**Kick-off: fan wheel with built-in motor for ventilation units**

Makers of ventilation units want a ready-made air mover to screw into their own scroll housing. We will supply a centrifugal fan wheel with an external-rotor motor built in, without scroll, inlet ring or guard. Plan for 20,000 a year. It is a middle-priced product: buyers compare prices, but a unit that hums or fails early comes back to us.

**Fit**
- The scroll exists. It takes a wheel of 225 mm, ±1 mm, with the inlet rim 120 mm from the mounting wall. A 195 mm inlet ring stands 4 mm ahead of that rim.
- The fan is held on the flat wall by four M6 screws from behind, on a 90 mm circle.
- Nothing may stand more than 160 mm in front of the wall. Behind it there are 60 mm for the cable, and the wall can be pierced.
- At most 7.5 kg, so that one fitter can hold it in place.

**Duty**
- 1,000 m³/h at 150 Pa in the scroll, up to 1,700 m³/h when the ducts are open, and up to 320 Pa when they are nearly shut.
- Three-phase mains at 50 Hz, either 230 V or 400 V, chosen by the installer.
- Continuous running for 25,000 hours without greasing.
- Damp air up to 50 °C, protection to IP54. The axis is usually horizontal, but some units hang the fan inlet up or inlet down.
- Balanced to grade G6.3.
- An overheating motor must be able to drop the unit's contactor.

**Our shop**
We make small motors and sheet-metal fans. We have no welding line for coated sheet, and final balancing is handwork at one bench, so corrections there must be quick.

# The design

## What the air asks of the wheel

The scroll fixes the wheel at 225 mm, so pressure has to come from speed and blade shape. A four-pole motor on 50 Hz has a field speed of 1,500 rpm. I plan for 1,270 rpm under full load, which gives a rim speed of π × 0.225 × 1,270 / 60 = 15 m/s.

Backward-leaning blades are the efficient choice, but they fall short here. The blade tips lie on a radius of 111 mm and move at 14.8 m/s. At 1,000 m³/h the air leaves an 89 mm wide wheel at 4.5 m/s radially. With blades leaning back 45° it turns at only 10.3 m/s, and 1.2 × 14.8 × 10.3 gives 183 Pa before losses. At 70% efficiency that is 128 Pa, under the 150 Pa wanted.

Forward-curved blades that leave about 21° from the tangent throw the air ahead of the rim at nearly 27 m/s. The same sum gives about 470 Pa before losses. I choose 40 of them, 9° apart.

The price is that power rises with flow. At 1,700 m³/h the sum gives about 290 W, so I size the motor for 350 W at the shaft: 350 / 133 rad/s = 2.6 N m.

## A motor inside the air's path

The rotor is 137 mm across. The blades' inner edges lie on a radius of 92 mm, so 24 mm is left for air to pass along the rotor. A 160 mm rotor would need a shorter core for the same torque, but would halve that passage.

The stator is 102 mm across and 40 mm long, with an air gap of 0.3 mm. Full torque needs a shear of 2.6 / (2π × 0.051² × 0.04) = 4 kPa at its face, which is modest.

The 24 slots give two per pole and phase. Each holds 175 wires of 0.45 mm. In star on 400 V or delta on 230 V, each phase sees 230 V, so all six ends are led out and the installer chooses. At 0.95 A the wire carries 6 A/mm². That is high, and it makes this a hot winding with aramid paper slot insulation. A bimetal switch laced into the rear coil end opens at 150 °C and can drop the contactor.

## One casting holds the gap

The cage has to be cast through the rotor core in any case. I let the same A380 casting form the dome and the wheel's flange. A separate dome would put a joint between shaft and air gap, and an offset of 0.05 mm there would use a sixth of the gap. With one casting, the gap bore, shaft bore and wheel seat are cut in one holding.

Eight ribs, 4 mm thick at the root and 17 mm deep, stiffen the dome against the magnetic pull. A380 conducts poorly for a cage: at 15% slip the rotor turns 0.15 / 0.85 × 350 = 62 W into heat. I accept that for a casting that is also strong and easy to fill.

The shaft is pressed into a steel bush in the dome. Between 20 and 95 °C an aluminium bore of 15 mm would grow 0.012 mm more than the shaft, and the widest bore with the thinnest shaft leaves only 0.011 mm of grip.

## Two bearings in a fixed tube

Both bearings sit in a tube on the stator flange, 87.5 mm apart between centres, with the wheel's middle between them. Two 6002 bearings would be simplest, but the front one is pushed on from the rear end, so the shaft between them could then be only 15 mm thick. A 6003 at the front lets 16.9 mm through, which is 1.6 times as stiff.

The inner rings turn under the load and are pressed on. The outer rings slide, and an O-ring round each stops it creeping when the aluminium seat grows. A wave washer pushes the rotor forward with 80 N, against a rotor weight of 36 N, so the bearings stay loaded whether the fan points up or down. If the rotor is pushed back, the washer is flat after 0.5 mm, with 1 mm still left between rotor rim and flange.

## A wheel without welds

Each blade is 0.6 mm galvanised steel with a tab at each end. The tab passes a slot in a 1.2 mm disc and is folded over. Rivets would need separate pieces at 80 joints a fan, or 1.6 million a year. At 1,270 rpm a 10.6 g blade pulls outward with 0.0106 × 0.103 × 133² = 19 N, shared by two tabs.

The wheel hangs from its rear plate, which leaves the inlet open. Six M6 screws clamp the plate to the rotor's flange. Its 144 mm bore passes over the 143 mm stator flange, so the finished wheel goes on last, from behind.

## Keeping water out and letting it drain

A rubbing seal on a 137 mm rotor would wear and take power. Instead the rotor's rim runs in a groove between a lip and a collar of the stator flange, with radial gaps of 0.6 to 0.9 mm. A 3 mm drain lies at the edge of the dish. A rubber cap shuts the rear bearing bore, and an M16 gland seals the cable.

With the inlet down, water gathers in the dome, where the ribs part it into eight pockets. One drain would empty one pocket and leave seven, so the casting has a dimple over each. The dimples are drilled through at 3 mm only in fans made to hang inlet down. With the inlet up, open holes there would let water drip on the winding.

## How the pieces are made

At 20,000 a year, dies pay for themselves.
- **Blades, discs and clips** are stamped. The blade slots are 1.4 mm wide at the middle, more than the sheet's thickness, so that the punches last.
- **Both cores** are stamped and interlocked from 0.5 mm electrical steel.
- **Shell and stator flange** are die-cast, with draft, and turned only where something fits or runs.
- **Shaft and bush** are turned. The shaft's three fits are ground.
- **Slot liners and wedges** are die-cut and folded hot.
- **The rear cap** is moulded.

Bearings, O-rings, wave washer, circlip, thermal switch, gland and screws are bought.

## Order of assembly

1. Line, wind and wedge the stator, lace in the switch and varnish.
2. Press it on the flange's tube and fasten the earth lead.
3. Lay in the O-rings and the wave washer.
4. Cast and machine the rotor, drill its eight drains if the fan is to hang inlet down, press in the shaft, then press on the front bearing.
5. Slide the rotor into the tube, press on the rear bearing by its inner ring, and fit circlip and cap.
6. Stand the blades in the plate, lay on the ring and fold 80 tabs.
7. Screw the wheel on with thread locking.
8. Run the whole fan and balance it with clips sprung over blade edges. G6.3 allows about 147 g mm on this rotor at 1,500 rpm, which it nears when the ducts are almost shut, and one clip corrects about 60.

## Check against the brief

- **Wheel 225 ±1 mm, rim at 120 mm:** met. The folded tabs stand 0.6 mm proud and leave 3.4 mm to the inlet ring.
- **160 mm in front of the wall:** met, 142 mm at the dome.
- **60 mm behind the wall:** met. The gland takes 25 mm, and a cable bend of three diameters brings it to 53 mm.
- **Four M6 on 90 mm:** met, with threads 12 mm deep.
- **7.5 kg:** met, 6.4 kg.
- **Air flow and pressure:** to be tested in the scroll.
- **230 or 400 V:** met by the six phase leads.
- **50 °C air:** to be tested. I estimate a winding rise of 80 K, so about 130 °C.
- **IP54:** missed as drawn, since the 1 mm probe wire that IP5X must keep out enters a 3 mm drain. Each drain needs a baffle that stops the wire and lets water out; then IP54 is to be tested. The open labyrinth and the open drain are the doubtful places, and in fans for inlet down the dome's eight drains too.
- **25,000 hours:** to be tested. The grease is estimated to last 30,000.
- **Mounting direction:** to be tested with the axis horizontal and the drain at the bottom, since the dish's wall slopes down from the drain toward the lip. It falls 1.8 mm, so water runs away from the drain, and the wall must be recut to fall toward it before release. Inlet up is to be tested, since water can stand in the labyrinth's groove, with the rim up to 5 mm deep in it; the groove's bed needs a drain hole. Inlet down is to be tested, and IP54 with it, on a fan with all eight dome drains open. They are 45° apart like the ribs, and 25 × sin 21° = 9 mm from the middle of the nearest rib, so each pocket has one in its floor. At worst, surface tension holds 4 × 0.072 / 0.003 = 96 Pa, or 10 mm of water, over a 3 mm hole. The coil end is 24 mm above that floor, but the test must also show where such a rest goes when the fan starts.
- **G6.3:** to be tested on every fan. The number of clips will vary. They push on by hand, but the bench time per fan is to be tested too.
- **Overheating signal:** to be tested with a blocked wheel.
- **Hum:** to be tested in the scroll. The cage bars are skewed by one bar pitch against it, but the magnetic forces of 24 slots on 30 bars are still to be worked out.
- **Price:** not costed.

The weak spots are my own trade-offs. The 0.3 mm gap depends on a stiff, true rotor. That it stays open isn't shown: magnetic pull, bearing play and runout have to be summed before the design is released. One press fit keeps rotor and wheel on the shaft: at its loosest it grips with about 55 MPa over 26.5 mm, which holds 3.4 kN at a friction of 0.05. What pressing smooths off the two surfaces isn't deducted yet, and must be. Rotor and wheel are earthed only through the bearings, so they must run behind the host's guard. This stays open until the buyers, who have yet to be asked, confirm one.

design.py (build123d, millimetres) builds the pieces and their assembly, and ends with product, the parts list, where each made piece names the folder of its shop programs. Its other words: bodies: what moves as one, the first standing still; joins: how the copies of a body hold; joints: a tree, each at 0 in the pose drawn; after: joints that move first; flexible: thin and springy; springs: their two ends; cables: drawn only; order: each copy with the way it comes from, and how far; show: about six seconds of the product at work; stands: false if it is held, hung or bolted down; mounted: what a wall, door or bench holds; along: threaded on before the wire is fixed; part_of: the larger machine; in_place: wound, tied or threaded where it sits; yearly: how many are made in a year; spec: the ratings, loads, sizes and flows of such a product; harnesses: wires and cables with their ends, holds and runs, cut to length; tolerances: datums, sizes and fits that matter, by piece.

FILE: design.py
"""Forward-curved centrifugal fan, 225 mm, on a three-phase external rotor motor."""
from math import cos, radians, sin, sqrt

from build123d import *

# Round pieces lie about z: 0 is the mounting face, and +z points to the inlet.

# Wheel
WHEEL_D, RING_BORE, WHEEL_BACK, WHEEL_FRONT, SHEET = 225, 195, 30, 120, 1.2
BLADES, BLADE_T, BLADE_R, BLADE_SWEEP = 40, 0.6, 17, 80
BLADE_CENTRE, BLADE_ANGLE = (94, -14.6), 55.5  # centre of the first blade's curve, and the way to its middle
BLADE_L = WHEEL_FRONT - SHEET - WHEEL_BACK
TAB_W, TAB_L, SLOT_PLAY = 8.5, 6, 0.1
PLATE_BORE = 144
SCREWS, SCREW_PCD, SCREW_ANGLE, SCREW_D, SCREW_HOLE = 6, 160, 24, 6, 6.6  # their heads lie behind the plate
SCREW_SINK = 8  # countersink round each screw's tip
CLIP_T, CLIP_W, CLIP_R, CLIP_SWEEP = 0.4, 5, 1.6, 70
CLIP_LOOP, CLIP_NOSE = 205, 0.5
CLIP_LEG = [(2.9, 41), (5, 45), (1.5, 0)]  # the short leg, its foot and lead-in: lengths, and the bend after each
BARB_W, BARB_L, BARB_ANGLE, BARB_ROOT, BARB_SLOT = 1.6, 1, 30, 1, 0.5  # lanced from the foot
BARB_BEND = radians(BARB_ANGLE) * (CLIP_R + CLIP_T / 2)
CLIP_BACK = BLADE_R + BLADE_T - 0.12  # both legs and the barb are drawn into the blade that they grip
CLIPS = [(34, 113), (26, 113), (39, 35)]  # blade and height of each clip; balancing sets them anew for every fan

# Rotor
DOME_TOP, DOME_FLAT_R, KNEE_R, KNEE_Z, DOME_R, DOME_WALL = 142, 36, 53, 118.5, 54, 3
SHOULDER_R, SHOULDER_Z, ROTOR_R = 67.5, 105, 68.5
POCKETS, POCKET_PCD, POCKET_D, POCKET_DEPTH, POCKET_ANGLE = 18, 124.5, 6, 7.5, 3.5
PADS, PAD_R, PAD_TOP, PAD_SWEEP, PAD_ANGLE = 3, 42, 138, 35, 81
DIMPLE_D, DIMPLE_R, DIMPLE_ANGLE = 4, 25, 24
FLANGE_R, FLANGE_T = 88, 7
SPIGOT_R, SPIGOT_Z, SEAT_RELIEF, RELIEF_W = PLATE_BORE / 2 - 0.05, 28, 0.2, 2.5
RIM_Z, RIM_R, RIM_BORE_R = 21.5, 68.5, 66
END_RING_T, RING_RELIEF = 6.5, 0.5  # both end rings are bored clear of the air gap
CORE_Z, CORE_L, AIR_GAP = 56, 40, 0.3
CORE_TOP = CORE_Z + CORE_L
BARS, BAR_D, BAR_PCD, SKEW = 30, 6, 110.2, 12
DOME_RIBS, DOME_RIB_T, DOME_RIB_Z = 8, 4, 122  # they hold the air gap against the magnetic pull
BUSH_R, BUSH_TOP, CONE_R, CONE_FLOOR_R, SHAFT_TOP = 19.5, 141.5, 16, 12, 137
BUSH_Z, ABUTMENT_R, NOSE_R, HUB_Z, HUB_R = 107, 11, 14, 121, 22
KNURL_R, NECK_R, NECK_Z, NECK_W = 18, 16, 134, 4

# Shaft and bearings: 6002 at the rear and 6003 at the front to ISO 15, groove to DIN 471
SHAFT_D, SHAFT_Z, SHAFT_GRIP, GROOVE_D, GROOVE_W = 15, 6, 0.04, 14.3, 1.1
REAR_BORE, REAR_RACE, REAR_D, REAR_W, REAR_Z = 15, 20.4, 32, 9, 10
FRONT_BORE, FRONT_RACE, FRONT_D, FRONT_W = 17, 22.8, 35, 10
FRONT_Z, WAIST_D = BUSH_Z - FRONT_W, FRONT_BORE - 0.1  # the front bearing passes over the waist
JOURNAL_GRIP, SEAT_PLAY = 0.005, 0.01  # k5 under the rotating load, H6 round the standing rings
UNDERCUT_W, UNDERCUT = 2, 0.2  # at each shoulder
CORD, CORD_DEPTH, CORD_W = 1.5, 1.2, 2  # an O-ring in each seat keeps the outer ring from creeping when hot
SPRING_D, SPRING_BORE, SPRING_T, SPRING_L, WAVES = 34.5, 28.5, 0.5, 1, 3  # flat after 0.5: the rotor's rearward stop
REAR_SHOULDER, FRONT_SHOULDER, TUBE_TOP = REAR_Z + REAR_W, FRONT_Z - SPRING_L, BUSH_Z
REAR_CORD, FRONT_CORD = REAR_Z + REAR_W / 2, FRONT_Z + FRONT_W / 2

# Stator
STATOR_R, STATOR_BORE, CORE_GRIP, GRIP_L = 51, 42, 0.03, 28  # the grip ends well short of the front bearing's seat
NOTCHES, NOTCH_W, NOTCH_DEPTH = 3, 4, 0.6  # the tube's knurl keys into them
SLOTS, SLOT_ROOT, SLOT_R, SLOT_TOP, SLOT_MOUTH = 24, 35, 1.6, 49, 2.5
LINER_T, LINER_OUT = 0.25, 3
WEDGE_T, WEDGE_LEG, WEDGE_R = 0.35, 4, 0.8
COIL_IN, COIL_OUT, COIL_H = 29, 44.5, 16
COIL_Z, COIL_MID = CORE_Z - LINER_OUT - COIL_H, (COIL_IN + COIL_OUT) / 2
SWITCH_D, SWITCH_H, SWITCH_ANGLE = 9, 4.5, 150

# Stator flange
BODY_R, FLOOR, WALL, TUBE_R, TUBE_BORE_R = 64, 4, 3, 22.5, 15
COLLAR_R, COLLAR_Z, COLLAR_T, COLLAR_TOP, LIP_TOP = 71.5, 17, 3, 26.5, 29
MAZE_GAP, DRAIN_D = 0.6, 3  # the rotor's rim runs in a groove between lip and collar
LIP_R, DRAIN_Z = RIM_BORE_R - MAZE_GAP, FLOOR + DRAIN_D / 2 + 0.1
MOUNTS, MOUNT_PCD, MOUNT_D, MOUNT_DEPTH = 4, 90, 6, 12  # M6 to ISO 261
BOSS_D, BOSS_TOP, RIB_T, RIB_TOP = 13, 20, 4, 16
GLAND_AT, GLAND_D, GLAND_L, CABLE_D = (-42, 0), 16, 8, 7.9  # M16 x 1.5 to EN 62444
EARTH_R, EARTH_ANGLE, EARTH_TOP = 58.5, 205, LIP_TOP  # level with the lip, and far enough out for a 14 mm driver to pass the core
EARTH_D, EARTH_DEPTH, EARTH_BOSS, EARTH_CORED, LUG_T, WASHER_T = 4, 9, 10, 14, 0.8, 0.5
CAP_D, CAP_Z, CAP_WALL, CAP_SEAT, CAP_GROOVE, BEAD_Z, CAP_SQUEEZE = 36, 0.3, 2, 6, 0.5, 3.6, 0.3
CAP_LIP_R, CAP_LIP_Z, PRY_W, PRY_R, PRY_DEPTH = 20, 1.6, 6, 25, 2.8  # a blade gets under the cap's lip in the notch

# Tag on the cable
TAG_T, TAG_H, TAG_L, TAG_TAIL, TAG_FOLD = 0.2, 42, 62, 15, 1
TAG_AT, TAG_ANGLE = (-136, 130, 30), 28

ON_BASE = (Align.CENTER, Align.CENTER, Align.MIN)


def polar(r, angle):
    return r * cos(radians(angle)), r * sin(radians(angle))


SWITCH_AT, EARTH_AT = polar(COIL_MID, SWITCH_ANGLE), polar(EARTH_R, EARTH_ANGLE)


def section(*corners):
    """A half section to revolve, from corners (r, z) or (r, z, fillet radius)."""
    with BuildSketch(Plane.XZ) as sketch:
        Polygon(*[c[:2] for c in corners], align=None)
        for r, z, radius in [c for c in corners if len(c) == 3]:
            fillet(sketch.vertices().sort_by_distance((r, z))[0], radius)
    return sketch.sketch


def blade_places():
    return [Rot(Z=360 / BLADES * k) * Pos(BLADE_CENTRE) * Rot(Z=BLADE_ANGLE) for k in range(BLADES)]


def make_blade(tabs=True):
    """Curved about z; a tab at each end passes its slot and is folded to the convex side."""
    back, end = BLADE_R + BLADE_T, BLADE_L / 2
    with BuildPart() as blade:
        if tabs:
            top = end + SHEET + BLADE_T
            fold = section((BLADE_R, end), (back, end), (back, end + SHEET), (BLADE_R + TAB_L + 1, end + SHEET),
                           (BLADE_R + TAB_L + 1, top), (BLADE_R, top, BLADE_T))
            revolve(fold.rotate(Axis.Z, -BLADE_SWEEP / 2), Axis.Z, BLADE_SWEEP)
            with BuildSketch(), Locations((BLADE_R, 0)):
                SlotOverall(2 * TAB_L, TAB_W)
            extrude(amount=BLADE_L, mode=Mode.INTERSECT)
            mirror(about=Plane.XY)
        vane = section((BLADE_R, -end), (back, -end), (back, end), (BLADE_R, end))
        revolve(vane.rotate(Axis.Z, -BLADE_SWEEP / 2), Axis.Z, BLADE_SWEEP)
    return blade.part


def tab_slot():
    """Lens-shaped: one side follows the blade's back, the other is straight."""
    half = TAB_W / 2 + 2 * SLOT_PLAY
    with BuildSketch() as slot:
        with Locations((sqrt(BLADE_R**2 - half**2) - SLOT_PLAY, 0)):
            Rectangle(TAB_L, 2 * half, align=(Align.MIN, Align.CENTER))
        Circle(BLADE_R + BLADE_T + SLOT_PLAY, mode=Mode.INTERSECT)
        fillet(slot.vertices(), 0.3)
    return slot.sketch


def make_front_ring(bore=RING_BORE):
    slot = tab_slot()
    with BuildPart() as ring:
        with BuildSketch():
            Circle(WHEEL_D / 2)
            Circle(bore / 2, mode=Mode.SUBTRACT)
            with Locations(*blade_places()):
                add(slot, mode=Mode.SUBTRACT)
        extrude(amount=SHEET)
    return ring.part


def screw_places():
    return [polar(SCREW_PCD / 2, SCREW_ANGLE + 360 / SCREWS * k) for k in range(SCREWS)]


def make_back_plate():
    with BuildPart() as plate:
        add(make_front_ring(PLATE_BORE))
        with Locations(*screw_places()):
            Hole(SCREW_HOLE / 2)
    return plate.part


def barb_outline(start, grow=0):
    """The barb in the flat, as corners (along, across): parallel up to start, then pointed."""
    half, tip, end = BARB_W / 2 + grow, 0.15 + grow, start + BARB_L + grow
    return [(0, -half), (start, -half), (end, -tip), (end, tip), (start, half), (0, half)]


def barb():
    """Rooted at x = 0, and bent up out of a strip that lies under z = 0."""
    fold = Axis((0, 0, CLIP_R), (0, -1, 0))
    with BuildPart() as part:
        with BuildSketch(Plane.YZ):
            Rectangle(BARB_W, CLIP_T, align=(Align.CENTER, Align.MAX))
        revolve(axis=fold, revolution_arc=BARB_ANGLE)
        with BuildSketch(Plane(Pos(Z=CLIP_R) * Rot(Y=-BARB_ANGLE) * Pos(Z=-CLIP_R))):
            Polygon(*barb_outline(0)[1:-1], align=None)
        extrude(amount=-CLIP_T)
    return part.part


def make_balance_clip():
    """Its long leg lies on a blade's back; the short one drives a barb, which points along the way off, into the hollow face."""
    with BuildLine() as path:
        leg = CenterArc((0, 0), CLIP_BACK, BLADE_SWEEP / 2 - CLIP_SWEEP, CLIP_SWEEP)
        nose = PolarLine(leg @ 1, CLIP_NOSE, direction=leg % 1)
        last, flats = JernArc(nose @ 1, nose % 1, CLIP_R, CLIP_LOOP), []
        for length, angle in CLIP_LEG:
            flats.append(last := PolarLine(last @ 1, length, direction=last % 1))
            if angle:
                last = JernArc(last @ 1, last % 1, CLIP_R + CLIP_T, -angle)
    back = -(flats[1] % 1)
    root = Plane(flats[1] @ 1 + back * BARB_ROOT + (0, 0, CLIP_W / 2), x_dir=back, z_dir=back.cross(Axis.Z.direction))
    point = root * barb()
    with BuildPart() as clip:
        with BuildSketch(Plane(leg @ 0, x_dir=(0, 0, 1), z_dir=leg % 0)):
            Rectangle(CLIP_W, CLIP_T, align=Align.MIN)
        sweep(path=path.wire())
        with BuildSketch(root):
            Polygon(*barb_outline(BARB_BEND, BARB_SLOT), align=None)
        extrude(amount=-CLIP_T, mode=Mode.SUBTRACT)
        add(point)
    return clip.part


def cage_bars():
    # round bars, skewed by one bar pitch
    with BuildPart() as bar:
        for share in (0, 0.5, 1):
            with BuildSketch(Plane.XY.offset(CORE_Z + share * CORE_L)), Locations(polar(BAR_PCD / 2, share * SKEW)):
                Circle(BAR_D / 2)
        loft()
    return [bar.part.rotate(Axis.Z, 360 / BARS * k) for k in range(BARS)]


def make_rotor_core(stock=0):
    bars = cage_bars()
    with BuildPart() as core:
        with BuildSketch(Plane.XY.offset(CORE_Z)):
            Circle(ROTOR_R)
            Circle(STATOR_R + AIR_GAP - stock, mode=Mode.SUBTRACT)
        extrude(amount=CORE_L)
        add(bars, mode=Mode.SUBTRACT)
    return core.part


def make_rotor_bush(stock=0):
    """The shaft's shoulder and the front bearing's inner ring both stop on its nose."""
    bore = SHAFT_D / 2
    with BuildPart() as bush:
        revolve(section((bore - stock, BUSH_Z + 0.3 + stock), (bore + 0.3, BUSH_Z), (ABUTMENT_R, BUSH_Z), (NOSE_R, BUSH_Z + NOSE_R - ABUTMENT_R),
                        (NOSE_R, HUB_Z), (KNURL_R, HUB_Z), (KNURL_R, NECK_Z), (NECK_R, NECK_Z), (NECK_R, NECK_Z + NECK_W),
                        (BUSH_R, NECK_Z + NECK_W), (BUSH_R, BUSH_TOP), (CONE_R, BUSH_TOP), (CONE_FLOOR_R, SHAFT_TOP),
                        (bore + 0.5, SHAFT_TOP), (bore - stock, SHAFT_TOP - 0.5 - stock)), Axis.Z)
    return bush.part


def make_rotor_shell(drains=False):
    """Dome, cage and wheel flange: one casting through the core and round the bush."""
    bore, roof, face, ring = STATOR_R + AIR_GAP, DOME_TOP - DOME_WALL, WHEEL_BACK + FLANGE_T, CORE_Z - END_RING_T
    clear, bars, bush = bore + RING_RELIEF, cage_bars(), make_rotor_bush()
    pad = section((DOME_FLAT_R + 1, PAD_TOP), (PAD_R, PAD_TOP), (PAD_R + 0.3, PAD_TOP - 7))
    with BuildPart() as shell:
        with BuildSketch(Plane.XY.offset(roof)), PolarLocations(DOME_FLAT_R, DOME_RIBS):
            Rectangle(DOME_FLAT_R, DOME_RIB_T)
        extrude(amount=DOME_RIB_Z - roof, taper=2)
        revolve(section((0, HUB_Z), (KNEE_R - 3.5, HUB_Z), (DOME_FLAT_R, roof), (0, roof)), Axis.Z, mode=Mode.INTERSECT)
        revolve(section((BUSH_R + 0.3, DOME_TOP), (DOME_FLAT_R, DOME_TOP, 2), (KNEE_R, KNEE_Z, 8), (DOME_R, SHOULDER_Z, 1),
                        (SHOULDER_R - 0.3, SHOULDER_Z, 0.5), (SHOULDER_R, CORE_TOP), (bore, CORE_TOP), (clear, CORE_TOP + 1),
                        (clear, CORE_TOP + END_RING_T), (bore - 0.6, CORE_TOP + END_RING_T), (bore - 1.2, KNEE_Z - 1, 6),
                        (DOME_FLAT_R - 1.5, roof, 2), (HUB_R + 0.7, roof, 2), (HUB_R, HUB_Z, 0.8),
                        (NECK_R, HUB_Z), (NECK_R, BUSH_TOP), (BUSH_R, BUSH_TOP)), Axis.Z)
        add(bush, mode=Mode.SUBTRACT)
        for k in range(PADS):  # chucking pads on the cone
            revolve(pad.rotate(Axis.Z, PAD_ANGLE - PAD_SWEEP / 2 + 360 / PADS * k), Axis.Z, PAD_SWEEP)
        with BuildSketch(Plane.XY.offset(SHOULDER_Z)), PolarLocations(POCKET_PCD / 2, POCKETS, POCKET_ANGLE):
            Circle(POCKET_D / 2)
        extrude(amount=-POCKET_DEPTH, taper=4, mode=Mode.SUBTRACT)  # pockets for balancing plugs; this rotor needs none
        fillet(shell.edges(Select.LAST).group_by(Axis.Z)[0], 1)
        with BuildSketch(Plane.XY.offset(DOME_TOP)), PolarLocations(DIMPLE_R, DOME_RIBS, DIMPLE_ANGLE):  # one over each pocket between the ribs
            Circle(DIMPLE_D / 2)
        extrude(amount=-1, taper=20, mode=Mode.SUBTRACT)
        if drains:  # drilled through only in fans that hang inlet down
            with Locations(Pos(Z=DOME_TOP)), PolarLocations(DIMPLE_R, DOME_RIBS, DIMPLE_ANGLE):
                Hole(DRAIN_D / 2, DOME_WALL + 1)
        revolve(section((clear, CORE_Z - 1), (bore, CORE_Z), (ROTOR_R + 0.3, CORE_Z), (ROTOR_R + 1, face, 1.5), (FLANGE_R, face), (FLANGE_R, WHEEL_BACK),
                        (SPIGOT_R + RELIEF_W, WHEEL_BACK), (SPIGOT_R, WHEEL_BACK + SEAT_RELIEF), (SPIGOT_R, SPIGOT_Z + 0.3),
                        (SPIGOT_R - 0.3, SPIGOT_Z), (RIM_R, SPIGOT_Z), (RIM_R, RIM_Z), (RIM_BORE_R, RIM_Z), (RIM_BORE_R, face),
                        (RIM_BORE_R - 0.5, face), (RIM_BORE_R - 1, ring, 2), (clear, ring)), Axis.Z)
        with Locations(Pos(Z=face)), Locations(*screw_places()):
            CounterSinkHole(SCREW_D / 2, SCREW_SINK / 2, FLANGE_T, 90)
        add(bars)
    return shell.part


def make_shaft():
    """Stepped: each inner ring is pressed on its own journal, and the front seat into the bush up to its shoulder."""
    rear, front, seat = (REAR_BORE + JOURNAL_GRIP) / 2, (FRONT_BORE + JOURNAL_GRIP) / 2, (SHAFT_D + SHAFT_GRIP) / 2
    grooves = [(GROOVE_D, REAR_Z - GROOVE_W, GROOVE_W), (REAR_BORE - 2 * UNDERCUT, REAR_SHOULDER - UNDERCUT_W, UNDERCUT_W),
               (SHAFT_D - 2 * UNDERCUT, BUSH_Z, UNDERCUT_W)]
    with BuildPart() as shaft:
        revolve(section((0, SHAFT_Z), (rear - 0.5, SHAFT_Z), (rear, SHAFT_Z + 0.8), (rear, REAR_SHOULDER), (WAIST_D / 2, REAR_SHOULDER),
                        (WAIST_D / 2, FRONT_Z - 1), (front, FRONT_Z - 0.5), (front, BUSH_Z), (seat, BUSH_Z),
                        (seat, SHAFT_TOP - 1.5), (seat - 0.8, SHAFT_TOP), (0, SHAFT_TOP)), Axis.Z)
        for d, z, width in grooves:
            revolve(section((d / 2, z), (front, z), (front, z + width), (d / 2, z + width)), Axis.Z, mode=Mode.SUBTRACT)
    return shaft.part


def slot_shape(inset, top):
    """A stator slot between parallel teeth, less inset, from its round root out to x = top."""
    half, r = 180 / SLOTS, SLOT_R - inset
    x, y = polar(r, 90 + half)
    wide = y + (top - SLOT_ROOT - x) * sin(radians(half)) / cos(radians(half))
    with BuildSketch() as slot:
        with BuildLine():
            Polyline((SLOT_ROOT + x, y), (top, wide), (top, -wide), (SLOT_ROOT + x, -y))
            ThreePointArc((SLOT_ROOT + x, -y), (SLOT_ROOT - r, 0), (SLOT_ROOT + x, y))
        make_face()
    return slot.sketch


def make_stator_core(stock=0):
    slot = slot_shape(0, SLOT_TOP)
    with BuildPart() as core:
        with BuildSketch(Plane.XY.offset(CORE_Z)):
            Circle(STATOR_R + stock)
            Circle(STATOR_BORE / 2 - stock, mode=Mode.SUBTRACT)
            with PolarLocations(0, SLOTS):
                add(slot, mode=Mode.SUBTRACT)
            with PolarLocations(STATOR_R, SLOTS):
                Rectangle(6, SLOT_MOUTH, mode=Mode.SUBTRACT)
            with PolarLocations(STATOR_BORE / 2, NOTCHES, 180 / SLOTS):
                Rectangle(2 * NOTCH_DEPTH, NOTCH_W, mode=Mode.SUBTRACT)
        extrude(amount=CORE_L)
    return core.part


def make_slot_liner():
    """Its legs reach the tooth tips."""
    outside, inside = slot_shape(0, SLOT_TOP), slot_shape(LINER_T, SLOT_TOP + 1)
    with BuildPart() as liner:
        with BuildSketch(Plane.XY.offset(CORE_Z - LINER_OUT)):
            add(outside)
            add(inside, mode=Mode.SUBTRACT)
        extrude(amount=CORE_L + 2 * LINER_OUT)
    return liner.part


def wedge_section():
    outside, inside = slot_shape(LINER_T, SLOT_TOP), slot_shape(LINER_T + WEDGE_T, SLOT_TOP - WEDGE_T)
    outside = fillet(outside.vertices().group_by(Axis.X)[-1], WEDGE_R + WEDGE_T)
    inside = fillet(inside.vertices().group_by(Axis.X)[-1], WEDGE_R)
    with BuildSketch() as wedge:
        add(outside)
        add(inside, mode=Mode.SUBTRACT)
        split(bisect_by=Plane.YZ.offset(SLOT_TOP - WEDGE_LEG))
    return wedge.sketch


def make_slot_wedge():
    """A U-shaped cap under the tooth tips; its legs lap the liner's from inside, so that wire to iron is 4 mm along the film."""
    cap = wedge_section()
    with BuildPart() as wedge:
        with BuildSketch(Plane.XY.offset(CORE_Z - LINER_OUT)):
            add(cap)
        extrude(amount=CORE_L + 2 * LINER_OUT)
    return wedge.part


def make_winding():
    """The room that the three phases fill: a side in each slot, and the coil ends with their phase paper and lacing."""
    side, top = slot_shape(LINER_T, SLOT_TOP - WEDGE_T - WEDGE_R / 2), COIL_Z + COIL_H
    side = (side - wedge_section()).faces().sort_by(SortBy.AREA)[-1]
    with BuildPart() as winding:
        revolve(section((COIL_IN, COIL_Z, 3), (COIL_OUT, COIL_Z, 3), (COIL_OUT, top), (COIL_IN, top, 3)), Axis.Z)
        mirror(about=Plane.XY.offset(CORE_Z + CORE_L / 2))
        with Locations((*SWITCH_AT, COIL_Z)):  # the switch is laced in between two phases
            Cylinder(SWITCH_D / 2, SWITCH_H, align=ON_BASE, mode=Mode.SUBTRACT)
        with BuildSketch(Plane.XY.offset(top)), PolarLocations(0, SLOTS):
            add(side)
        extrude(amount=CORE_L + 2 * LINER_OUT)
    return winding.part


def mount_places():
    return [polar(MOUNT_PCD / 2, 45 + 360 / MOUNTS * k) for k in range(MOUNTS)]


def rear_pockets(stock=0):
    """The notch for prising the cap out, and the coring of the earth boss."""
    with BuildPart() as pockets:
        with BuildSketch(Plane.XY.offset(PRY_DEPTH)), Locations((PRY_R - PRY_W, 0)):
            SlotOverall(2 * PRY_W, PRY_W)
        extrude(amount=-PRY_DEPTH - stock, taper=-5)
        with BuildSketch(Plane.XY.offset(EARTH_CORED)), Locations(EARTH_AT):
            Circle(EARTH_D / 2)
        extrude(amount=-EARTH_CORED - stock, taper=-3)
    return pockets.part


def make_stator_flange(holes=True):
    """A ribbed dish with the bearing tube, knurled for the core; lip and collar take the rotor's rim between them as a labyrinth."""
    grip, lead, cap = (STATOR_BORE + CORE_GRIP) / 2, STATOR_BORE / 2 - 0.1, CAP_D / 2
    rear, front, bed, wall = (REAR_D + SEAT_PLAY) / 2, (FRONT_D + SEAT_PLAY) / 2, COLLAR_Z + COLLAR_T, RIM_R + MAZE_GAP
    bosses = [*[(p, BOSS_D, BOSS_TOP) for p in mount_places()], (GLAND_AT, GLAND_D + 8, GLAND_L)]
    with BuildPart() as flange:
        with BuildSketch(Plane.XY.offset(EARTH_TOP)), PolarLocations(EARTH_R + EARTH_BOSS / 2, 1, EARTH_ANGLE):
            SlotOverall(2 * EARTH_BOSS, EARTH_BOSS)
        extrude(amount=FLOOR - 1 - EARTH_TOP, taper=-1.5)
        Cylinder(BODY_R - 0.5, EARTH_TOP, align=ON_BASE, mode=Mode.INTERSECT)
        revolve(section((CAP_LIP_R + 0.2, 0), (BODY_R, 0), (BODY_R, COLLAR_Z), (COLLAR_R, COLLAR_Z), (COLLAR_R, COLLAR_TOP),
                        (wall + 0.25, COLLAR_TOP), (wall, bed, 0.8), (LIP_R, bed, 0.8), (LIP_R - 0.3, LIP_TOP), (LIP_R - WALL, LIP_TOP),
                        (BODY_R - WALL - 0.4, FLOOR), (TUBE_R + 0.8, FLOOR), (TUBE_R, CORE_Z), (grip - UNDERCUT, CORE_Z),
                        (grip - UNDERCUT, CORE_Z + UNDERCUT_W), (grip, CORE_Z + UNDERCUT_W), (grip, CORE_Z + GRIP_L),
                        (lead, CORE_Z + GRIP_L + 1), (lead, TUBE_TOP), (front + 0.5, TUBE_TOP), (front, TUBE_TOP - 0.8),
                        (front, FRONT_SHOULDER), (TUBE_BORE_R, FRONT_SHOULDER), (TUBE_BORE_R - 0.7, CORE_Z),
                        (TUBE_BORE_R, REAR_SHOULDER), (rear, REAR_SHOULDER), (rear, CAP_SEAT + 0.8), (rear + 0.5, CAP_SEAT),
                        (cap + CAP_GROOVE, CAP_SEAT), (cap + CAP_GROOVE, BEAD_Z), (cap, BEAD_Z), (cap, CAP_LIP_Z),
                        (CAP_LIP_R + 0.2, CAP_LIP_Z)), Axis.Z)
        with BuildSketch(Plane.XY.offset(FLOOR)), PolarLocations((TUBE_R + MOUNT_PCD / 2 - 1) / 2, MOUNTS, 45):
            Rectangle(MOUNT_PCD / 2 - TUBE_R + 1, RIB_T)  # the ribs end at the bosses, so that water runs round to the drain
        extrude(amount=RIB_TOP - FLOOR, taper=2)
        for at, d, top in bosses:
            with Locations(at):
                Cone(d / 2 + top / 20, d / 2, top, align=ON_BASE)
        floor = flange.faces().filter_by(Plane.XY).filter_by_position(Axis.Z, FLOOR, FLOOR)
        fillet(floor.edges(), 1)
        add(rear_pockets(), mode=Mode.SUBTRACT)
        if holes:
            for r, z in ((rear, REAR_CORD), (front, FRONT_CORD)):
                with Locations((0, 0, z)):
                    Cylinder(r + CORD_DEPTH, CORD_W, mode=Mode.SUBTRACT)
            with Locations(*mount_places()):
                Hole(MOUNT_D / 2, MOUNT_DEPTH)
                Hole((MOUNT_D - 1) / 2, MOUNT_DEPTH + 3)
            with Locations(GLAND_AT):
                Hole(GLAND_D / 2, GLAND_L)
            with Locations((*EARTH_AT, EARTH_TOP)):
                Hole(EARTH_D / 2, EARTH_DEPTH)
                Hole((EARTH_D - 0.7) / 2, EARTH_DEPTH + 2.5)
            with Locations(Plane.XZ.offset(BODY_R)), Locations((0, DRAIN_Z)):  # condensate drain, at the bottom
                Hole(DRAIN_D / 2, 2 * WALL)
    return flange.part


def make_rear_cap():
    """A soft plug: its bead snaps into the groove behind the rear bearing and seals there; it is prised out by its lip."""
    r, crest = CAP_D / 2, CAP_D / 2 + CAP_GROOVE + CAP_SQUEEZE
    with BuildPart() as cap:
        revolve(section((0, CAP_Z), (CAP_LIP_R - 0.05, CAP_Z, 0.5), (CAP_LIP_R, CAP_LIP_Z), (r, CAP_LIP_Z), (r - 0.05, BEAD_Z),
                        (crest, BEAD_Z + 0.5), (crest, BEAD_Z + 1), (r - 0.2, CAP_SEAT), (r - 1.2, CAP_SEAT),
                        (r - 1.4, CAP_Z + CAP_WALL, 0.8), (0, CAP_Z + CAP_WALL)), Axis.Z)
    return cap.part


def make_tag():
    """A flag of self-adhesive film, wrapped round the cable and stuck to itself."""
    r = CABLE_D / 2
    with BuildPart() as tag:
        with BuildLine():
            flag = Line((-TAG_L, -r), (0, -r))
            wrap = JernArc(flag @ 1, flag % 1, r, 270)
            neck = PolarLine(wrap @ 1, r - TAG_FOLD - 2 * TAG_T, direction=wrap % 1)
            fold = JernArc(neck @ 1, neck % 1, TAG_FOLD + TAG_T, -90)
            PolarLine(fold @ 1, TAG_TAIL, direction=fold % 1)
        with BuildSketch(Plane(flag @ 0, x_dir=(0, 0, 1), z_dir=flag % 0)):
            Rectangle(TAG_H, TAG_T, align=Align.MIN)
        sweep()
    return tag.part


def tube(outer, bore, length):
    with BuildPart() as part:
        Cylinder(outer / 2, length, align=ON_BASE)
        Hole(bore / 2)
    return part.part


# Bought parts
def make_preload_spring():
    """A wave washer, at its fitted height."""
    rise, angles = (SPRING_L - SPRING_T) / 2, range(0, 360, 10)
    rims = [Spline([(*polar(d / 2, a), rise + rise * cos(radians(WAVES * a))) for a in angles], periodic=True)
            for d in (SPRING_BORE, SPRING_D)]
    return Solid.extrude(Face.make_surface_from_curves(*[rim.edge() for rim in rims]), (0, 0, SPRING_T))


def make_outer_ring(race, d, w):
    bore, rim, r = race / 2 + 0.05, d / 2 - 2, d / 2
    with BuildPart() as ring:
        revolve(section((bore, 0.3), (rim, 0.3), (rim, 0), (r, 0), (r, w), (rim, w), (rim, w - 0.3), (bore, w - 0.3)), Axis.Z)
    return ring.part


def o_ring(bore):
    with BuildPart() as ring:
        Torus((bore + CORD) / 2, CORD / 2)
    return ring.part


def make_circlip():
    with BuildPart() as clip:
        with BuildSketch():
            with Locations((-0.4, 0)):
                Circle(GROOVE_D / 2 + 1.8)
            with PolarLocations(9, 2, -16, 64):
                Circle(1.8)
                Circle(0.85, mode=Mode.SUBTRACT)
            Circle(GROOVE_D / 2, mode=Mode.SUBTRACT)
            Rectangle(SHAFT_D, 1.5, align=(Align.MIN, Align.CENTER), mode=Mode.SUBTRACT)
        extrude(amount=1)
    return clip.part


def pan_screw(d, length, head_d, head_h):
    with BuildPart() as screw:
        revolve(section((0, -length), (0.38 * d, -length), (d / 2, 0.12 * d - length), (d / 2, 0), (head_d / 2, 0),
                        (head_d / 2, head_h, head_h / 2), (0, head_h)), Axis.Z)
        with BuildSketch(Plane.XY.offset(head_h)), PolarLocations(0, 2, 0, 180):
            Rectangle(d, d / 5)
        extrude(amount=-head_h / 2, mode=Mode.SUBTRACT)
    return screw.part


def make_gland():
    with BuildPart() as gland:
        with BuildSketch():
            RegularPolygon(19 / 2, 6, major_radius=False)
        extrude(amount=3.5)
        revolve(section((0, -GLAND_L), (GLAND_D / 2, -GLAND_L), (GLAND_D / 2, 0), (7.6, 0), (7.6, 5.5), (10.6, 5.5),
                        (10.6, 25, 4), (0, 25)), Axis.Z)
        Hole(CABLE_D / 2)
    return gland.part


def make_thermal_switch():
    with BuildPart() as switch:
        Cylinder(SWITCH_D / 2, SWITCH_H, align=ON_BASE)
    return switch.part


AXIS_Z = WHEEL_D / 2
FAN = Location((0, WHEEL_FRONT, AXIS_Z), (90, 0, 0))
FLIP = Rot(X=180)

if __name__ == "__main__":
    blade, clip, liner, wedge = make_blade(), make_balance_clip(), make_slot_liner(), make_slot_wedge()
    screw = pan_screw(SCREW_D, 10, 12, 4.6)
    places, slots = blade_places(), [Rot(Z=360 / SLOTS * k) for k in range(SLOTS)]
    assembly = Compound(children=[
        FAN * make_stator_flange(),  # Stator flange-1
        FAN * make_stator_core(),  # Stator core-1
        *[FAN * slot * liner for slot in slots],  # Slot liner
        *[FAN * slot * wedge for slot in slots],  # Slot wedge
        FAN * make_winding(),  # Winding-1
        FAN * Pos(*SWITCH_AT, COIL_Z) * make_thermal_switch(),  # Thermal switch-1
        FAN * Pos(GLAND_AT) * FLIP * make_gland(),  # Cable gland-1
        FAN * Pos(*EARTH_AT, EARTH_TOP + LUG_T) * tube(9, 4.3, WASHER_T),  # Earth washer-1
        FAN * Pos(*EARTH_AT, EARTH_TOP + LUG_T + WASHER_T) * pan_screw(EARTH_D, 8, 8, 3.1),  # Earth screw-1
        FAN * make_rear_cap(),  # Rear cap-1
        FAN * Pos(Z=REAR_CORD) * o_ring(REAR_D),  # Rear O-ring-1
        FAN * Pos(Z=FRONT_CORD) * o_ring(FRONT_D),  # Front O-ring-1
        FAN * Pos(Z=REAR_Z) * make_outer_ring(REAR_RACE, REAR_D, REAR_W),  # Bearing outer ring-1
        FAN * Pos(Z=REAR_Z) * tube(REAR_RACE, REAR_BORE, REAR_W),  # Bearing inner ring-1
        FAN * Pos(Z=FRONT_Z) * make_outer_ring(FRONT_RACE, FRONT_D, FRONT_W),  # Front bearing outer ring-1
        FAN * Pos(Z=FRONT_Z) * tube(FRONT_RACE, FRONT_BORE, FRONT_W),  # Front bearing inner ring-1
        FAN * make_shaft(),  # Shaft-1
        FAN * Pos(Z=REAR_Z - 1) * make_circlip(),  # Circlip-1
        FAN * Pos(Z=FRONT_SHOULDER) * make_preload_spring(),  # Preload spring-1
        FAN * make_rotor_bush(),  # Rotor bush-1
        FAN * make_rotor_core(),  # Rotor core-1
        FAN * make_rotor_shell(),  # Rotor shell-1
        FAN * Pos(Z=WHEEL_BACK - SHEET) * make_back_plate(),  # Back plate-1
        *[FAN * place * Pos(Z=WHEEL_BACK + BLADE_L / 2) * blade for place in places],  # Blade
        FAN * Pos(Z=WHEEL_FRONT - SHEET) * make_front_ring(),  # Front ring-1
        *[FAN * Pos(*at, WHEEL_BACK - SHEET) * FLIP * screw for at in screw_places()],  # Wheel screw
        *[FAN * places[k] * Pos(Z=z) * clip for k, z in CLIPS],  # Balance clip
        Pos(TAG_AT) * Rot(Z=TAG_ANGLE) * make_tag(),  # Cable tag-1
    ])


def at(x, y, z):
    """A point of the fan in the product's frame."""
    return [x, WHEEL_FRONT - z, AXIS_Z + y]


def inward(k):
    """The move that draws a clip off blade k."""
    x, y = polar(-22, 360 / BLADES * k - 15)
    return [x, 0, y]


def copies(name, count):
    return [f"{name}-{k + 1}" for k in range(count)]


def made(folder, material, finish, **more):
    return {"folder": folder, "material": material, "finish": finish, **more}


FRONT, BACK, UP, DOWN = [0, -1, 0], [0, 1, 0], [0, 0, 1], [0, 0, -1]
GREY, GALVANISED = "#d6d6d2 paint", "galvanised steel DX51D"
SLOT_FILM = "aramid paper"
REAR_BEARING, FRONT_BEARING = [f"BEARING {size}-2Z C3, greased for life, 150 C" for size in (6002, 6003)]
blades, screws, clips = copies("Blade", BLADES), copies("Wheel screw", SCREWS), copies("Balance clip", len(CLIPS))
liners, wedges = copies("Slot liner", SLOTS), copies("Slot wedge", SLOTS)
# Delta for 230 V, star for 400 V; the installer fits the fuses, and the contactor that TB1 and TB2 drop
# PE earths flange and stator; rotor and wheel are earthed only through the bearings, and run behind the host's guard
CORES = [("U1", "coils.1", "brown", 0.95), ("V1", "coils.2", "blue", 0.95), ("W1", "coils.3", "black", 0.95),
         ("U2", "coils.4", "red", 0.95), ("V2", "coils.5", "grey", 0.95), ("W2", "coils.6", "orange", 0.95),
         ("TB1", "switch.1", "white", 0.5), ("TB2", "switch.2", "white", 0.5), ("PE", "earth.1", "green-yellow", 0)]

product = {
    "name": "Forward-curved centrifugal fan, 225 mm, with external rotor motor",
    "yearly": 20000,
    "part_of": "ventilation unit",
    "stands": False,
    "mounted": ["Stator flange-1"],
    "pieces": {
        "Blade": made("blade", GALVANISED, "zinc steel", set=True),
        "Front ring": made("front_ring", GALVANISED, "zinc steel"),
        "Back plate": made("back_plate", GALVANISED, "zinc steel"),
        "Balance clip": made("balance_clip", "stainless spring steel 301", "stainless steel", flexible=True),
        "Rotor shell": made("rotor_shell", "aluminium A380", GREY),
        # Core and bush are cast in bare and with stock; the rotor is then bored in one holding, gets its shaft, and is painted once
        "Rotor core": made("rotor_core", "electrical steel M400-50A", GREY),
        "Rotor bush": made("rotor_bush", "free-cutting steel 11SMnPb30", GREY),
        "Shaft": made("shaft", "steel C45", GREY),
        "Stator flange": made("stator_flange", "aluminium A380", "aluminium"),
        "Stator core": made("stator_core", "electrical steel M400-50A", "steel"),
        "Slot liner": made("slot_liner", SLOT_FILM, "white plastic"),
        "Slot wedge": made("slot_wedge", SLOT_FILM, "white plastic"),
        "Winding": made("winding", "copper winding", "copper"),
        "Rear cap": made("rear_cap", "rubber NBR", "black rubber"),  # bears the hub's heat and the bearing's grease
        "Cable tag": made("tag", "polyester film", "#f4efe6 plastic", flexible=True),
        "Bearing inner ring": {"bought": REAR_BEARING, "material": "bearing steel 100Cr6", "finish": "steel"},
        "Bearing outer ring": {"bought": REAR_BEARING, "material": "bearing steel 100Cr6", "finish": "steel"},  # with balls and shields
        "Front bearing inner ring": {"bought": FRONT_BEARING, "material": "bearing steel 100Cr6", "finish": "steel"},
        "Front bearing outer ring": {"bought": FRONT_BEARING, "material": "bearing steel 100Cr6", "finish": "steel"},
        "Rear O-ring": {"bought": "ORING 32x1.5", "material": "rubber FKM"},
        "Front O-ring": {"bought": "ORING 35x1.5", "material": "rubber FKM"},
        "Preload spring": {"bought": "wave spring washer 34.5 x 28.5 x 0.5, 3 waves, free height 1.8, 80 N at 1.0",
                           "material": "spring steel", "finish": "blackened steel", "flexible": True},
        "Circlip": {"bought": "circlip DIN 471 15 x 1", "material": "spring steel", "finish": "blackened steel", "flexible": True},
        "Wheel screw": {"bought": "ISO7045 M6x10"},
        "Earth screw": {"bought": "ISO7045 M4x8"},
        "Earth washer": {"bought": "DIN137 M4", "finish": "zinc steel"},
        "Cable gland": {"bought": "GLAND M16", "finish": "black plastic"},
        "Thermal switch": {"bought": "bimetal thermal switch 150 C, normally closed, 250 V 2.5 A, sleeved, with leads",
                           "finish": "white plastic", "grams": 2},
    },
    # This press fit alone keeps rotor and wheel on the shaft
    "tolerances": {"Rotor bush": {"features": [{"at": [SHAFT_D / 2, 0, HUB_Z], "size": "H7"}]},
                   "Shaft": {"features": [{"at": [(SHAFT_D + SHAFT_GRIP) / 2, 0, HUB_Z], "size": "h6"}]}},
    "bodies": {
        "stator": ["Stator flange-1"],
        "rotor": ["Rotor shell-1", "Rotor core-1", "Rotor bush-1", "Shaft-1", "Circlip-1", "Back plate-1", "Front ring-1",
                  "Bearing inner ring-1", "Front bearing inner ring-1", *blades, *screws, *clips],
    },
    "joins": [
        ["Stator core-1", "Stator flange-1", "press"], ["Rear cap-1", "Stator flange-1", "snap"],
        ["Bearing inner ring-1", "Shaft-1", "press"], ["Front bearing inner ring-1", "Shaft-1", "press"],
        *[[film, "Stator core-1", "glue"] for film in liners + wedges],  # trapped by the coils and varnished
        *[["Winding-1", film, "glue"] for film in liners], ["Thermal switch-1", "Winding-1", "glue"],  # laced and varnished
        ["Rotor shell-1", "Rotor core-1", "overmould"], ["Rotor shell-1", "Rotor bush-1", "overmould"],
        ["Shaft-1", "Rotor bush-1", "press"], ["Circlip-1", "Shaft-1", "snap"],
        *[[screw, "Rotor shell-1", "glue"] for screw in screws],  # thread-locking adhesive
        *[[blade, disc, "stake"] for blade in blades for disc in ("Back plate-1", "Front ring-1")],  # folded tabs
        *[[clip, blades[k], "clamp"] for clip, (k, z) in zip(clips, CLIPS)],
    ],
    "joints": [{"name": "spin", "type": "hinge", "on": "stator", "moves": "rotor", "at": at(0, 0, 0), "axis": BACK}],
    "springs": [{"copy": "Preload spring-1", "from": ["stator", at(0, 0, FRONT_SHOULDER)], "to": ["stator", at(0, 0, FRONT_Z)]}],
    "harnesses": [{
        "name": "Supply cable", "after": "Thermal switch-1",
        "ends": {
            # Each joint lies in its own glass sleeve and is laced into the coil end before varnishing
            "coils": {"on": "Winding-1", "by": "solder", "at": at(-COIL_MID, 0, COIL_Z), "out": BACK, "row": UP,
                      "pins": {str(k + 1): at(*polar(COIL_MID + (-4, 4)[k // 3], 167 + 13 * (k % 3)), COIL_Z) for k in range(6)}},
            "switch": {"on": "Thermal switch-1", "by": "lead", "at": at(*SWITCH_AT, COIL_Z), "out": BACK,
                       "row": [1, 0, 0], "pitch": 3},
            "earth": {"on": "Earth screw-1", "by": "ring M4", "at": at(*EARTH_AT, EARTH_TOP), "out": [0.17, 0, 0.98], "row": FRONT,
                      "after": "Earth screw-1"},
            "inner": {"by": "strip", "at": at(*GLAND_AT, GLAND_L + 3), "along": FRONT},
            "outer": {"by": "strip", "at": [-59, 12, 6], "along": [0.5, -0.85, 0]},
            "supply": {"by": "open", "at": [-22, -20, 9], "out": [-0.9, 0.3, -0.2], "row": [0.3, 0.9, 0.3], "pitch": 2.5,
                       "fitted_in_place": True}},
        "holds": {"gland": {"by": "Cable gland-1", "at": at(*GLAND_AT, -15), "along": BACK, "after": "@stator pack"},
                  # The cable carries the tag, not the tag the cable
                  "tag": {"by": "Cable tag-1", "at": [*TAG_AT[:2], TAG_AT[2] + TAG_H / 2], "along": DOWN, "after": "Cable tag-1"}},
        "runs": [{"via": ["coils", 27, "inner"], "cover": "white sleeve"}, ["switch", 37, "inner"], ["earth", 38, "inner"],
                 ["inner", 26, "gland", 195, [-75, 182, 116], [-120, 165, 108], "tag", 166, [-126, 118, 14], [-98, 76, 4], "outer"],
                 ["outer", 53, "supply"]],
        "cables": [{"kind": "9x0.5 PTFE cable", "d": CABLE_D, "from": "inner", "to": "outer",
                    "cores": [[net, str(k), str(k), colour, amps] for k, (net, pin, colour, amps) in enumerate(CORES, 1)]}],
        "wires": [[net, *ends, f"0.5 mm2 PTFE {colour}", amps] for k, (net, pin, colour, amps) in enumerate(CORES, 1)
                  for ends in ((pin, f"inner.{k}"), (f"outer.{k}", f"supply.{k}"))],
    }],
    "order": [
        {"put": ["Stator flange-1"]},
        {"put": ["Cable gland-1"], "from": BACK, "travel": 20},
        {"group": "stator pack", "steps": [
            {"put": ["Stator core-1"]},
            {"put": liners, "from": FRONT, "travel": 50},
            {"put": ["Winding-1"], "in_place": "wound"},
            {"put": wedges, "from": FRONT, "travel": 70},
            {"put": ["Thermal switch-1"], "from": BACK, "travel": 10}]},
        {"put": ["@stator pack"], "from": FRONT, "travel": 90},
        {"put": ["Earth washer-1"], "from": FRONT, "travel": 110},
        {"put": ["Earth screw-1"], "from": FRONT, "travel": 110},
        {"put": ["Rear O-ring-1"], "from": BACK, "travel": 20},
        {"put": ["Front O-ring-1"], "from": FRONT, "travel": 10},
        {"put": ["Preload spring-1"], "from": FRONT, "travel": 15},
        {"group": "rotor pack", "steps": [
            {"put": ["Rotor core-1", "Rotor bush-1"]},
            {"put": ["Rotor shell-1"], "from": FRONT, "travel": 125},  # cast in place round both
            {"put": ["Shaft-1"], "from": BACK, "travel": 120},
            {"put": ["Front bearing outer ring-1", "Front bearing inner ring-1"], "from": BACK, "travel": 105}]},
        {"put": ["@rotor pack"], "from": FRONT, "travel": 120},
        {"put": ["Bearing outer ring-1", "Bearing inner ring-1"], "from": BACK, "travel": 30},  # pressed by its inner ring
        {"put": ["Circlip-1"], "from": BACK, "travel": 15},
        {"put": ["Rear cap-1"], "from": BACK, "travel": 10},
        {"group": "wheel", "steps": [
            {"put": ["Back plate-1"]},
            {"put": blades, "from": FRONT, "travel": 15},
            {"put": ["Front ring-1"], "from": FRONT, "travel": 15}]},
        {"put": ["@wheel"], "from": BACK, "travel": 150},
        {"put": screws, "from": BACK, "travel": 20},
        # The whole fan is now run on its own bearings and balanced in two planes to G6.3, with clips where it needs them
        *[{"put": [clip], "path": [[0, z - SHOULDER_Z, 0], inward(k)]} for clip, (k, z) in zip(clips, CLIPS)],
        {"put": ["Cable tag-1"], "in_place": "wound"},
    ],
    "spec": {
        "size": [None, None, WHEEL_D], "grams": 6400, "volts": 400, "watts": 560, "ip": 54,
        "mates": [["Stator flange-1", "PCD 90"], ["Stator flange-1", "M6"],
                  ["Stator flange-1", "housing seat 6002"], ["Stator flange-1", "housing seat 6003"],
                  ["Shaft-1", "shaft seat 6002"], ["Shaft-1", "shaft seat 6003", at(0, 0, BUSH_Z), BACK]],
        "flows": [{"of": "air", "bar": 0.0032, "in": at(0, 80, WHEEL_FRONT), "out": at(0, WHEEL_D / 2, CORE_Z)}],  # in the host's scroll
        "loads": [{"joint": "spin", "newton_metres": 2.6}],
    },
    "show": [{"move": {"spin": 180}, "seconds": 2}, {"move": {"spin": 1620}, "seconds": 4, "steady": True}],
}
